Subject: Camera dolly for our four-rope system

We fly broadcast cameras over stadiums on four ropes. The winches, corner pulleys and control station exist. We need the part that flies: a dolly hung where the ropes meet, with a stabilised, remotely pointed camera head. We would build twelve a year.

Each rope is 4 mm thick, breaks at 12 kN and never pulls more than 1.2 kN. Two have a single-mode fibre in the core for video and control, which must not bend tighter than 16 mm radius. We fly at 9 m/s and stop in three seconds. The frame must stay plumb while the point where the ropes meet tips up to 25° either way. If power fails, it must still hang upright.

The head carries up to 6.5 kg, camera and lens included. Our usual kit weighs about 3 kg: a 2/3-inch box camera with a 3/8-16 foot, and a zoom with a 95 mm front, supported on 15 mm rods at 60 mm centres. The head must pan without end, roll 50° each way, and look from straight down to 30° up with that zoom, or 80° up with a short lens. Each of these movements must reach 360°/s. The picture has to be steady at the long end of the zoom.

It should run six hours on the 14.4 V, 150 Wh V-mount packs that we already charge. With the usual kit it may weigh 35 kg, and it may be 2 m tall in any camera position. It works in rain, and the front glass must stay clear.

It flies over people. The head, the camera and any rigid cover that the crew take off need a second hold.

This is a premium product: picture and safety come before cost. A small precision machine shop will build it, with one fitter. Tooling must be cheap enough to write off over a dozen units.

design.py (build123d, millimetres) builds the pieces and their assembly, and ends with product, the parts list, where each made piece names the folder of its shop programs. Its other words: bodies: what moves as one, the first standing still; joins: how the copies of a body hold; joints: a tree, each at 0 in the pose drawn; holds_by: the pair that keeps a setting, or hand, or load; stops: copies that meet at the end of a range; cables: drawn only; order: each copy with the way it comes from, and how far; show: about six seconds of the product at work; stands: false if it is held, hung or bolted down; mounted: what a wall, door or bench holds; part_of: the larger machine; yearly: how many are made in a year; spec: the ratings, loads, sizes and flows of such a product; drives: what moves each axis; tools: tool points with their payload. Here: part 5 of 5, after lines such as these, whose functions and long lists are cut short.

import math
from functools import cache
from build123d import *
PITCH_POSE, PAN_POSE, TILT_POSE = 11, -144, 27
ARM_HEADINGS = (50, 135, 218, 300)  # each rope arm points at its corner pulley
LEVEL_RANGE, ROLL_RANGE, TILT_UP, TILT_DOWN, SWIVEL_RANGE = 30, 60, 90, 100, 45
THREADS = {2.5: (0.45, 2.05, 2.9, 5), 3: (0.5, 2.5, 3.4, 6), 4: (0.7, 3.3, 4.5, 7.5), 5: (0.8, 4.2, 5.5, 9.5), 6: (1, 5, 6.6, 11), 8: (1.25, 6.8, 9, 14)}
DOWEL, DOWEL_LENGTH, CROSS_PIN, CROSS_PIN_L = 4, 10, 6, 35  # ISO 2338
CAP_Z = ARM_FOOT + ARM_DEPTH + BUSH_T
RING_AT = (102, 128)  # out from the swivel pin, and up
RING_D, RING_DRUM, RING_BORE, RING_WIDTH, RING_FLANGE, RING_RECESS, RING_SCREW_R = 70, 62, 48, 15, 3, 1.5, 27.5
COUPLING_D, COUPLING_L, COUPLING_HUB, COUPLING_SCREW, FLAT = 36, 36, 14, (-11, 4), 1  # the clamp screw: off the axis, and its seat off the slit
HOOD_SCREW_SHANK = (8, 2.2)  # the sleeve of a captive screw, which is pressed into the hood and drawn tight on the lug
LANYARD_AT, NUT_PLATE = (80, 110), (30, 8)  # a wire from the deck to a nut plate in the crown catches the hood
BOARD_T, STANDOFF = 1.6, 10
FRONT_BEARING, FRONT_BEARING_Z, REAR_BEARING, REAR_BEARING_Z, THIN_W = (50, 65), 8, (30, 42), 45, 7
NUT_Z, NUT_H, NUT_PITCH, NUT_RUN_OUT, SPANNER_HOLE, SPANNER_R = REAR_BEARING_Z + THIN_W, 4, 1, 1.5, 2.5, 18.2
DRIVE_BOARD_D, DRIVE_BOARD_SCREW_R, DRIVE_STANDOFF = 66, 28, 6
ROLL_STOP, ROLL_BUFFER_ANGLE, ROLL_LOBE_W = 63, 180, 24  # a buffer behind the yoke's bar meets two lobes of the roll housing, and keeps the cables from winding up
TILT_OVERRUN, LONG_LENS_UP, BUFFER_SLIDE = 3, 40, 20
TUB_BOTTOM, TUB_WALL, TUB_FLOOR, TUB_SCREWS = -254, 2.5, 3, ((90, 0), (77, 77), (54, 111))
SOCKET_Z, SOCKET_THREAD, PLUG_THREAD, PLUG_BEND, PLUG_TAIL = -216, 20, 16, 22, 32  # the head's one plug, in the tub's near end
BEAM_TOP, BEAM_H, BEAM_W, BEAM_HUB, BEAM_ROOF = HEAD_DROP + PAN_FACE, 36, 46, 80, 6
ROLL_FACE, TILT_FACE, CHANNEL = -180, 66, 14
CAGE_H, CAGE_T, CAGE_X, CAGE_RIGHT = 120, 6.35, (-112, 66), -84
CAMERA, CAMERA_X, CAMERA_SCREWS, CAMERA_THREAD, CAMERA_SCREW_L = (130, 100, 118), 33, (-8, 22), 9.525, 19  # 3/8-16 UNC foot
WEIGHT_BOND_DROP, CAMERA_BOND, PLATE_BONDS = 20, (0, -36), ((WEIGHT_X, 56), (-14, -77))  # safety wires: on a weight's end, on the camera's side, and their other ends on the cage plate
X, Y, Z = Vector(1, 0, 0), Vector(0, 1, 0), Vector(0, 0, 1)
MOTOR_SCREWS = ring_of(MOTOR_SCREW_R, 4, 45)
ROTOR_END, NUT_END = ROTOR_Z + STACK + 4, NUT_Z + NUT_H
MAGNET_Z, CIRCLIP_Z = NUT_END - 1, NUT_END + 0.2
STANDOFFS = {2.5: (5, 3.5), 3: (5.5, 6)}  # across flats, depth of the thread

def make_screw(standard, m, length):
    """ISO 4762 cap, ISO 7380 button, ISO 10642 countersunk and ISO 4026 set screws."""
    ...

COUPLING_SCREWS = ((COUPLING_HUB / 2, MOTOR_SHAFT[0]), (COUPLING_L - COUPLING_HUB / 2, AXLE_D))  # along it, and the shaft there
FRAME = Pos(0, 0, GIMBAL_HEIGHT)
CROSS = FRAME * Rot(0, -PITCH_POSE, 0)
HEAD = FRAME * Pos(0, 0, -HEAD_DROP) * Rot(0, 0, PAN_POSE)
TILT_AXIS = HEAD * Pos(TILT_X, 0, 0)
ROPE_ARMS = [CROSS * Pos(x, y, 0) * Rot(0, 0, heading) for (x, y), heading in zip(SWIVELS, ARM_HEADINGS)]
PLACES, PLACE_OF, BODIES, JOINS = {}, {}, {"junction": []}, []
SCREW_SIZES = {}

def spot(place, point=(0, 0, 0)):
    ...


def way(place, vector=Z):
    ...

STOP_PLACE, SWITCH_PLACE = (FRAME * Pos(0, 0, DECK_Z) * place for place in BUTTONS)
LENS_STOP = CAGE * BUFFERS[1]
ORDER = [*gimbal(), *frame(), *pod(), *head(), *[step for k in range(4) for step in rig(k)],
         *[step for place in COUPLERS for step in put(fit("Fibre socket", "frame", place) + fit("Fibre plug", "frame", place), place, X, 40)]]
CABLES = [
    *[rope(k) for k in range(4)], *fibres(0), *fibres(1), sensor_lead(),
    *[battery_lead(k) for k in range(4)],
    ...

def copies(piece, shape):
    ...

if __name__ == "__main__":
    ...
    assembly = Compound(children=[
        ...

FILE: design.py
        *copies("Countersunk screw M3x10", make_screw("ISO10642", 3, 10)),  # Countersunk screw M3x10
        *copies("Set screw M4x5", make_screw("ISO4026", 4, 5)),  # Set screw M4x5
    ])

BLACK, POD_PAINT, FABRIC = "#2b313b anodised aluminium", "#414c5e paint", "#2c2f36 fabric"
SOFT, HARD, SHEET, STAINLESS = "aluminium 6061-T6", "aluminium 7075-T6", "aluminium 5052-H32", "stainless steel 303"
MADE = {(HARD, "#c8321e anodised aluminium"): ["Hub"],
        (HARD, BLACK): ["Spider", "Spider cap", "Rope arm", "Long bar", "Short bar", "Drive shaft", "Shaft nut", "Pan beam", "Pan post", "Yoke back", "Yoke side"],
        (SOFT, "aluminium"): ["Rope ring", "Rope clamp"],
        (SOFT, BLACK): ["Bearing post", "Motor post", "Clamp block", "Clamp cap", "Corner", "Shoulder", "Deck bracket", "Deck", "Drive housing", "Roll housing", "Tilt housing", "Drive cap", "Head mount", "Pan lid", "Pan tub",
                        "Side plate", "Cage plate", "Pillar", "Rod block", "Lens support"],
        ("aluminium 6063-T6", "#3d485a anodised aluminium"): ["Upright", "Bottom tube", "Rod"],
        (SHEET, BLACK): ["Hood lug", "Battery rack", "Battery keeper", "Beam cover", "Post cover", "Back cover", "Side cover", "Drive cover", "Hatch"],
        (STAINLESS, "stainless steel"): ["Hub shaft", "Trunnion", "Rope ferrule", "Bearing spacer", "Buffer stud"],
        ("stainless steel 420", "ground steel"): ["Swivel pin"],  # hardened: 310 MPa in bending under a rope's full pull
        ("mild steel S235", "#b5241a paint"): ["Weight"],
        ("ABS", POD_PAINT): ["Hood", "Bowl"],
        ("PA12", "#24272d plastic"): ["Lens hood", "Blower cowl", "Lead anchor"],
        ("foam", "black foam"): ["Hood seal", "Mount seal"],
        ("rubber EPDM", "black rubber"): ["Drive gasket", "Far gland", "Near gland"],
        ("FR4", "green"): ["Power board", "Levelling board", "Head board", "Drive board", "Gyro board"],
        ("fabric", FABRIC): ["Camera cover left", "Camera cover right", "Arm sleeve left", "Arm sleeve right", "Boot upper", "Boot lower", "Pan cover", "Pan roof"]}


def thread(male, d, pitch, start, end):
    return {"male": male, "d": d, "pitch": pitch, "from": list(start), "to": list(end)}


def unit(name, material, finish, grams, *threads):
    return {"bought": name, "material": material, "finish": finish, "grams": grams, **({"threads": list(threads)} if threads else {})}


def standoff_threads(m, length):
    return thread(True, m, THREADS[m][0], (0, 0, -1.5 * THREADS[m][0]), (0, 0, -6)), thread(False, m, THREADS[m][0], (0, 0, length), (0, 0, length - STANDOFFS[m][1]))


GEAR_MOTOR = "servo gear motor 32 mm, 24 V 16 W, high-torque planetary gearhead 756:1, 8.3 rpm, 12 N m at 0.85 A, 16 N m peak at 1.1 A, with encoder"
TORQUE_MOTOR = "frameless torque motor 70 x 18, bore 40, 1.25 N m at 2.5 A, 3.5 N m peak at 7 A, 24 V winding"
FRONT, REAR = "thin section bearing 6810-2RS 50 x 65 x 7, radial, sealed both sides, 6.1 kN", "thin section bearing 6806-2RS 30 x 42 x 7, radial, sealed both sides, 2.9 kN"
SLIP_RING_NAME = "capsule slip ring 22 mm, 18 ways of 2 A and one 75 ohm video way, with drive bush"
CAMERA_KIT = "2/3-inch box camera 12 V 24 W with 14 x 4.3 mm B4 broadcast zoom lens"
STOP, BLOWER = "emergency stop button 16 mm, 30 mm head, twist release, 2 NC, IP65", "high-pressure axial fan 40 x 40 x 28, potted, IP68, 12 V 6 W, 37 m3/h, 400 Pa"
SWITCH = "panel push button 16 mm, latching, flush, 3 A at 36 V dc, IP65"
HEAD_SOCKET = "hybrid panel socket M20 for an M16 plug, IP67, four contacts of 10 A, two signal contacts and one of 75 ohm"
FIBRE_COUPLER = "in-line single-mode fibre connector 10 x 44, push-pull, IP67"
BOUGHT = {
    **{piece: {"bought": size, "finish": "stainless steel"} for piece, size in SCREW_SIZES.items()},
    "Dowel": {"bought": f"ISO2338 {DOWEL}x{DOWEL_LENGTH}"},
    "Cross pin": {"bought": f"ISO2338 {CROSS_PIN}x{CROSS_PIN_L}"},
    "E-clip": {"bought": "DIN6799 6"},
    "Insert": {"bought": "INSERT M4x6"},
    "Clinch nut": {"bought": "CLINCH M4"},
    "Lock nut M4": {"bought": "ISO10511 M4", "finish": "stainless steel"},
    "Lock nut M5": {"bought": "ISO7040 M5", "finish": "stainless steel"},
    "Fan screw": {"bought": "TAPPING 2.9x38"},
    "Cowl screw": {"bought": "TAPPING 2.9x13"},
    "Pivot bearing inner ring": {"bought": "BEARING 6001"},
    "Pivot bearing outer ring": {"bought": "BEARING 6001"},
    "Keeper sleeve": unit("spacer sleeve 8 x 5.3 x 12, for M5", "stainless steel 304", "stainless steel", 2.7),
    "Clinch lock nut": unit("self-clinching lock nut M4, prevailing torque", "stainless steel 304", "stainless steel", 0.7, thread(False, 4, 0.7, (0, 0, -0.9), (0, 0, 2))),
    "Hood screw": unit("captive panel screw M4, knurled head 16, press-in sleeve 8", STAINLESS, "blackened steel", 9, thread(True, 4, 0.7, (0, 0, -HOOD_SCREW_SHANK[1]), (0, 0, -HOOD_SCREW_SHANK[1] - 7))),
    "Nut plate": unit("bonding nut plate M4, base 30", "stainless steel 316", "stainless steel", 8.7, thread(False, 4, 0.7, (0, 0, NUT_PLATE[1]), (0, 0, 1.2))),
    "Lock washer": unit("wedge-lock washer pair M6, 6.5 x 13.5 x 2", "stainless steel 316", "stainless steel", 1.7),
    "Camera washer": unit("wedge-lock washer pair 3/8 inch, 10.3 x 16.6 x 2", "stainless steel 316", "stainless steel", 2.1),
    "Button washer": unit("sealing washer 16 x 19 x 2", "rubber EPDM", "black rubber", 0.2),
    "Stop buffer": unit("buffer ring 25 x 12 x 8, polyurethane 90 Shore A", "rubber, polyurethane", "black rubber", 3.6),
    "Rivet nut": unit("blind rivet nut M4, flat head, sheet 0.5-3, steel", "zinc steel", "zinc steel", 1.38, thread(False, 4, 0.7, (0, 0, -5.5), (0, 0, -10))),
    "Bush": unit("flanged composite bush 8 x 10 x 9.5, flange 15", "mild steel strip with sintered bronze and PTFE lining", "tin-plated steel", 2.75),
    "Circlip": {**unit("shaft circlip DIN 471 28 x 1.5, groove 26.6 x 1.6", "spring steel", "blackened spring steel", 2.7), "flexible": True},
    "Tilt sensor": unit("two-axis inclination sensor 28 x 18 x 10, potted, IP67, 12 V 0.2 W, RS-485, with lead", "aluminium case", BLACK, 12),
    "Gear motor": unit(GEAR_MOTOR, "steel", "#2b313b paint", 300, *[thread(False, 3, 0.5, (x, y, 0), (x, y, -6)) for x, y in MOTOR_SCREWS]),
    "Gear motor shaft": unit(GEAR_MOTOR, "steel", "steel", 15),
    "Coupling": unit("backlash-free jaw coupling 36 x 36, clamp hubs, flatted bores 8 and 12, 16 N m, 32 N m peak", "aluminium hubs, polyurethane star", BLACK, 80,
                     *[thread(False, 5, 0.8, (COUPLING_SCREW[0], -0.5, z), (COUPLING_SCREW[0], -14, z)) for z, _ in COUPLING_SCREWS]),
    "Stator": unit(TORQUE_MOTOR, "laminated silicon steel", "steel", 160),
    "Windings": unit(TORQUE_MOTOR, "copper, potted", "copper", 110),
    "Rotor": unit(TORQUE_MOTOR, "steel ring with neodymium magnets", "nickel", 112),
    "Front bearing inner ring": unit(FRONT, "bearing steel", "ground steel", 21),
    "Front bearing outer ring": unit(FRONT, "bearing steel", "ground steel", 24),
    "Front bearing balls": unit(FRONT, "steel balls in a brass cage", "brass", 7),
    "Rear bearing inner ring": unit(REAR, "bearing steel", "ground steel", 10),
    "Rear bearing outer ring": unit(REAR, "bearing steel", "ground steel", 12),
    "Rear bearing balls": unit(REAR, "steel balls in a brass cage", "brass", 3),
    "Encoder ring": unit("encoder ring magnet 46 x 41 x 4, magnetised across", "neodymium", "nickel", 10),
    "Slip ring": unit(SLIP_RING_NAME, "pc, gold contacts", "black plastic", 40),
    "Slip ring rotor": unit(SLIP_RING_NAME, "pc, gold rings", "black plastic", 12),
    "Slip ring bush": unit("rubber drive bush 21.5 x 24.5 x 5", "rubber NBR", "black rubber", 0.5),
    "Standoff": unit("male-female hexagon standoff M3 x 10 + 6, 5.5 across flats, brass", "brass", "brass", 2.23, *standoff_threads(3, STANDOFF)),
    "Short standoff": unit("male-female hexagon standoff M2.5 x 6 + 6, 5 across flats, brass", "brass", "brass", 1.1, *standoff_threads(2.5, DRIVE_STANDOFF)),
    "Thumb screw": unit("knurled thumb screw M4 x 8, with collar, head 16 x 9.5", STAINLESS, "blackened steel", 8.4, thread(True, 4, 0.7, (0, 0, 0), (0, 0, -8))),
    "Battery": unit("V-mount lithium-ion battery 14.4 V 150 Wh 15 A, with protection circuit and thermistor", "lithium-ion cells in pc-abs", "black plastic", 900),
    "Battery plate": unit("V-mount battery plate with latch and lead, 15 A", "pc-abs", "dark grey plastic", 110),
    "Fibre unit": unit("fibre multiplexer for video, genlock, tally, serial control and a contact each way, 12 V 8 W", "aluminium case", "aluminium", 350),
    "Stop button": unit(STOP, "pa6", "yellow plastic", 5, thread(True, 16, 1, (0, 0, -9.5), (0, 0, -0.5))),
    "Stop head": unit(STOP, "pa6", "red plastic", 6),
    "Stop nut": unit(STOP, "pa6", "grey plastic", 1.5, thread(False, 16, 1, (0, 0, -5.9), (0, 0, -2))),
    "Stop contacts": unit(STOP, "pa6", "grey plastic", 5),
    "Main switch": unit(SWITCH, "stainless steel 304", "stainless steel", 13.7, thread(True, 16, 1, (0, 0, 0), (0, 0, -15))),
    "Switch button": unit(SWITCH, "stainless steel 304", "stainless steel", 2.3),
    "Switch nut": unit(SWITCH, "nickel brass", "nickel", 2.4, thread(False, 16, 1, (0, 0, -2), (0, 0, -5))),
    "P-clip": {**unit("nylon P-clip 12 mm, 10 wide, M4, black", "pa6", "black plastic", 0.95), "flexible": True},
    "Blanking plug": unit("blind grommet for an 11 mm hole in a 2.5 mm wall", "rubber EPDM", "black rubber", 0.7),
    "Lid bush": unit("nylon cable bush 16 x 13 x 4", "pa6", "black plastic", 0.3),
    "Head socket": unit(HEAD_SOCKET, "nickel brass", BLACK, 14, thread(True, SOCKET_THREAD, 1, (0, 0, 0), (0, 0, -12)), thread(False, PLUG_THREAD, 1, (0, 0, 3), (0, 0, -7))),
    "Socket nut": unit(HEAD_SOCKET, "nickel brass", "nickel", 4, thread(False, SOCKET_THREAD, 1, (0, 0, -TUB_WALL), (0, 0, -TUB_WALL - 3))),
    "Head plug": unit("hybrid elbow plug M16, IP67, four contacts of 10 A, two signal contacts and one of 75 ohm", "nickel brass", BLACK, 35, thread(True, PLUG_THREAD, 1, (0, 0, 3), (0, 0, -5))),
    "Fibre plug": unit(FIBRE_COUPLER, "pa6", "white plastic", 2),
    "Fibre socket": unit(FIBRE_COUPLER, "pa6", "white plastic", 2),
    "Flange bush": unit("nylon cable bush 24 x 21 x 5", "pa6", "black plastic", 0.6),
    "Elbow sleeve": unit("nylon cable bush 16 x 13 x 25", "pa6", "black plastic", 1.9),
    "Lead sleeve": unit("nylon cable sleeve 7 x 6", "pa6", "white plastic", 0.1),
    "Hook tape": unit("self-adhesive hook-and-loop tape 40 x 20", "fabric", "black fabric", 1),
    "Wire eye": unit("swaged eye M4 for 1.5 mm wire rope", "stainless steel 304", "stainless steel", 0.8),
    "Bond eye": unit("swaged eye M5 for 3 mm wire rope, breaking at 5 kN", "stainless steel 304", "stainless steel", 3.5),
    "Cord lock": unit("barrel cord lock 14 x 26", "pom", "black plastic", 2),
    "Camera": unit(CAMERA_KIT, "magnesium case", "dark grey paint", 1200, *[thread(False, CAMERA_THREAD, 1.5875, (x, 0, -CAGE_H / 2), (x, 0, 12 - CAGE_H / 2)) for x in CAMERA_SCREWS],
                   thread(False, 5, 0.8, (CAMERA_BOND[0], -CAMERA[1] / 2, CAMERA_BOND[1]), (CAMERA_BOND[0], 8 - CAMERA[1] / 2, CAMERA_BOND[1]))),
    "Lens": unit(CAMERA_KIT, "aluminium barrel with its optics and servos", "black paint", 1800),
    "Lens glass": unit(CAMERA_KIT, "glass", "#16281f glass", 70),
    "Camera screw": unit("camera screw 3/8-16 x 19", "stainless steel", "stainless steel", 17, thread(True, CAMERA_THREAD, 1.5875, (0, 0, 0), (0, 0, -CAMERA_SCREW_L))),
    "Fan": unit(BLOWER, "pbt, glass-filled", "black plastic", 45),
    "Fan rotor": unit(BLOWER, "pbt, glass-filled", "dark grey plastic", 10)}
PIECES = {**{piece: {"folder": piece.lower().replace(" ", "_"), "material": material, "finish": finish} for (material, finish), pieces in MADE.items() for piece in pieces}, **BOUGHT}
PIECES["Drive shaft"]["threads"] = [thread(True, REAR_BEARING[0], NUT_PITCH, (0, 0, NUT_Z - NUT_RUN_OUT), (0, 0, CIRCLIP_Z))]
PIECES["Shaft nut"]["threads"] = [thread(False, REAR_BEARING[0], NUT_PITCH, (0, 0, NUT_Z), (0, 0, NUT_END))]


def hinge(name, on, moves, place, axis, span=None, **more):
    return {"name": name, "type": "hinge", "on": on, "moves": moves, "at": spot(place), "axis": way(place, axis), **({"range": span} if span else {}), **more}


def button(name, moves, place, travel):
    return {"name": name, "type": "slide", "on": "frame", "moves": moves, "at": spot(place), "axis": way(place, -Z), "range": [0, travel]}


def direct(joint, k):
    return {"joint": joint, "by": [f"Stator-{k}", f"Rotor-{k}"], "rated": 1.25, "peak": 3.5, "speed": 360}


def levelling(joint, k):
    return {"joint": joint, "by": [f"Gear motor-{k}", f"Gear motor shaft-{k}"], "rated": 24, "peak": 32, "speed": 50}


product = {
    "name": "Cable-suspended aerial camera dolly",
    "yearly": 12,
    "part_of": "four-winch rope system over a stadium",
    "stands": False,
    "mounted": ["Spider-1"],  # nothing is bolted down: the four ropes hold the spider through their arms
    "pieces": PIECES,
    "bodies": BODIES,
    # Shaft nuts and machine screws go in with threadlocker. Those that are loosened in use have wedge-lock washers (camera, weights, tilt stops) or run in lock nuts (hood, battery keeper, rope keepers). The rope clamps' screws get fresh threadlocker at each rigging.
    # Safety wires on screws of their own catch the head, the camera, each weight, the lens hood and the pod's hood. The blower's cowl is both screwed and bonded to the lens hood.
    "joins": JOINS,
    # The uprights are bare. The station knows each rope's direction, and bounds the flying area so that none heads within 20 degrees of an upright.
    # Both levelling axes have their whole range while each rope is 40 degrees or more off an upright; the station narrows them to 20 degrees each way at 30 off, and to 10 at 20 off.
    "joints": [hinge("level roll", "junction", "cross", CROSS, X, [-LEVEL_RANGE, LEVEL_RANGE]),
               hinge("level pitch", "cross", "frame", FRAME, Y, [-LEVEL_RANGE - PITCH_POSE, LEVEL_RANGE - PITCH_POSE]),
               hinge("pan", "frame", "pan arm", HEAD * Pos(0, 0, BEAM_TOP), Z),
               hinge("roll", "pan arm", "yoke", HEAD * Pos(ROLL_FACE, 0, 0), X, [-ROLL_RANGE, ROLL_RANGE]),
               # The head's whole range needs a short lens, and the lens stop slid out. As drawn, for this long lens and its blower, the stop ends it 40 degrees up, and the controller 2 before.
               hinge("tilt", "yoke", "camera", TILT_AXIS * Pos(0, TILT_FACE, 0), -Y, [TILT_POSE - TILT_DOWN, TILT_POSE + TILT_UP], after={"lens stop": BUFFER_SLIDE}),
               {"name": "lens stop", "type": "slide", "on": "camera", "moves": "lens stop", "at": spot(LENS_STOP), "axis": way(LENS_STOP, X), "range": [0, BUFFER_SLIDE], "holds_by": ["Buffer stud-3", "Side plate-1"]},
               *[hinge(f"swivel {k + 1}", "junction", f"rope arm {k + 1}", arm * Pos(0, 0, CAP_Z), Z, [45 + 90 * k - ARM_HEADINGS[k] + end * SWIVEL_RANGE for end in (-1, 1)], holds_by="load") for k, arm in enumerate(ROPE_ARMS)],
               button("stop", "stop head", STOP_PLACE, 4), button("main switch", "switch button", SWITCH_PLACE, 2.5)],
    "stops": [{"joint": "roll", "at": end * ROLL_STOP, "between": ["Stop buffer-1", "Roll housing-1"]} for end in (-1, 1)]
             + [{"joint": "tilt", "at": TILT_POSE + end, "between": ["Stop buffer-2", "Tilt housing-1"]} for end in (-TILT_DOWN - TILT_OVERRUN, TILT_UP + TILT_OVERRUN)]
             + [{"joint": "lens stop", "at": end, "between": ["Button screw M6x16-3", "Side plate-1"]} for end in (0, BUFFER_SLIDE)],
    "drives": [levelling("level roll", 1), levelling("level pitch", 3), direct("pan", 1), direct("roll", 2), direct("tilt", 3)],
    "tools": [{"on": "Side plate-1", "at": spot(TILT_AXIS), "payload_kg": 6.5}],  # the rating includes the 3.1 kg of camera and lens that are drawn
    # Supply: four V-mount packs, two strings of two, give 28.8 V (33.6 V charged), 15 A a string and 600 Wh; each string has a 15 A fuse and an ideal diode. All peaks together take 13.5 A, which one string bears.
    # The power board's controller measures the top and the middle of each string, and gives the station each pack's voltage on the serial pair.
    # 28.8 V drive rail, 11.4 A: through the power board's 16 A relay and then a transistor that ramps it up. Branch fuses: 7.5 A to the head, 5 A to the levelling board.
    # What the gear motors feed back stays behind a diode on the levelling board, whose chopper burns it. What the head feeds back goes to the 12 V converter; each drive measures the rail, and brakes on its own windings if it rises.
    # Stop: one contact of the button in the bowl's wall opens the relay, the other the transistor, and either cuts all five axes. The station opens both through the fibre unit's contact, and sees a welded relay.
    # 12 V rail, 5 A: the power board's converter behind a 4 A fuse and the main switch; 5 A fuse to the head, for camera (2 A), lens (1 A) and fan (0.5 A), each fused again; 2 A fuse to fibre unit (0.7 A), relay coil and levelling board.
    # Levelling: four gear motors, held to 1.1 A each by four DRV8871 bridges of the levelling board; the two motors of an axis face opposite ways, so their bridges' inputs are crossed.
    # Each 6-core lead carries a motor and its encoder; the board has the frame's gyro. The tilt sensor on the junction (4-core lead) gives both axes' absolute angles, so they need no homing.
    # Head: one 6-core cable (drive rail, 12 V and two returns in 0.8 mm2, serial pair) runs through the head's plug to the head board, which feeds the pan drive board and the slip ring (5 ways for the drive rail, 3 for 12 V, 8 for the returns, 2 for CAN).
    # Pan, roll, tilt: each torque motor, 7 A peak, on the three-phase bridge (8 A) of its own drive board, whose controller reads the encoder ring by four Hall sensors and has the bridge's fault, off and reset lines; the head board keeps the three to 7 A of supply.
    # Beyond the slip ring a 6-core lead runs to the roll board. From there to the tilt board, and on to the gyro board, which feeds camera, lens and fan, loose strands on 8.5 A plugs are coiled in the hollow shafts.
    # Video: a 75 ohm lead from the camera, as the sixth strand of both coils, through the slip ring and the head's plug to the fibre unit; two ropes carry a fibre to it, each through a plug. No axis has a brake.
    # The serial pairs have a TVS array at each plug by which they leave a board.
    # A lead's crimped contacts go into their plug after it has been drawn through its bushes.
    "cables": CABLES,
    "order": ORDER,
    "show": [{"move": {"tilt": TILT_POSE, "pan": 60}, "seconds": 1.2},
             {"move": {"pan": 200, "tilt": -20, "level pitch": -22, "swivel 1": 8, "swivel 3": -8}, "seconds": 1.5},
             {"move": {"pan": 300, "level pitch": 10, "level roll": 16, "roll": -30, "tilt": -70}, "seconds": 1.5},
             {"move": {"level roll": -16, "roll": 32, "tilt": 28, "swivel 2": 8, "swivel 4": 8}, "seconds": 1.5},
             {"move": {"pan": 360, "level roll": 0, "level pitch": 0, "roll": 0, "tilt": 0, "swivel 1": 0, "swivel 2": 0, "swivel 3": 0, "swivel 4": 0}, "seconds": 1.2}],
    "spec": {"grams": 30000, "size": [None, None, 1600], "volts": 28.8, "watts": 85, "run_hours": 6,  # 52 W through the 12 V rail, and on average 33 W in the drives, on 85% of the charge
             "loads": [{"on": "Rope ring-1", "newtons": 1200, "way": way(ROPE_ARMS[0], (1, 0, 0.07)), "at": spot(ROPE_ARMS[0], (RING_AT[0], 0, RING_AT[1] - RING_DRUM / 2))},
                       *[{"joint": joint, "newton_metres": torque} for joint, torque in (("level roll", 32), ("level pitch", 32), ("pan", 3.5), ("roll", 3.5), ("tilt", 3.5))]]},
}
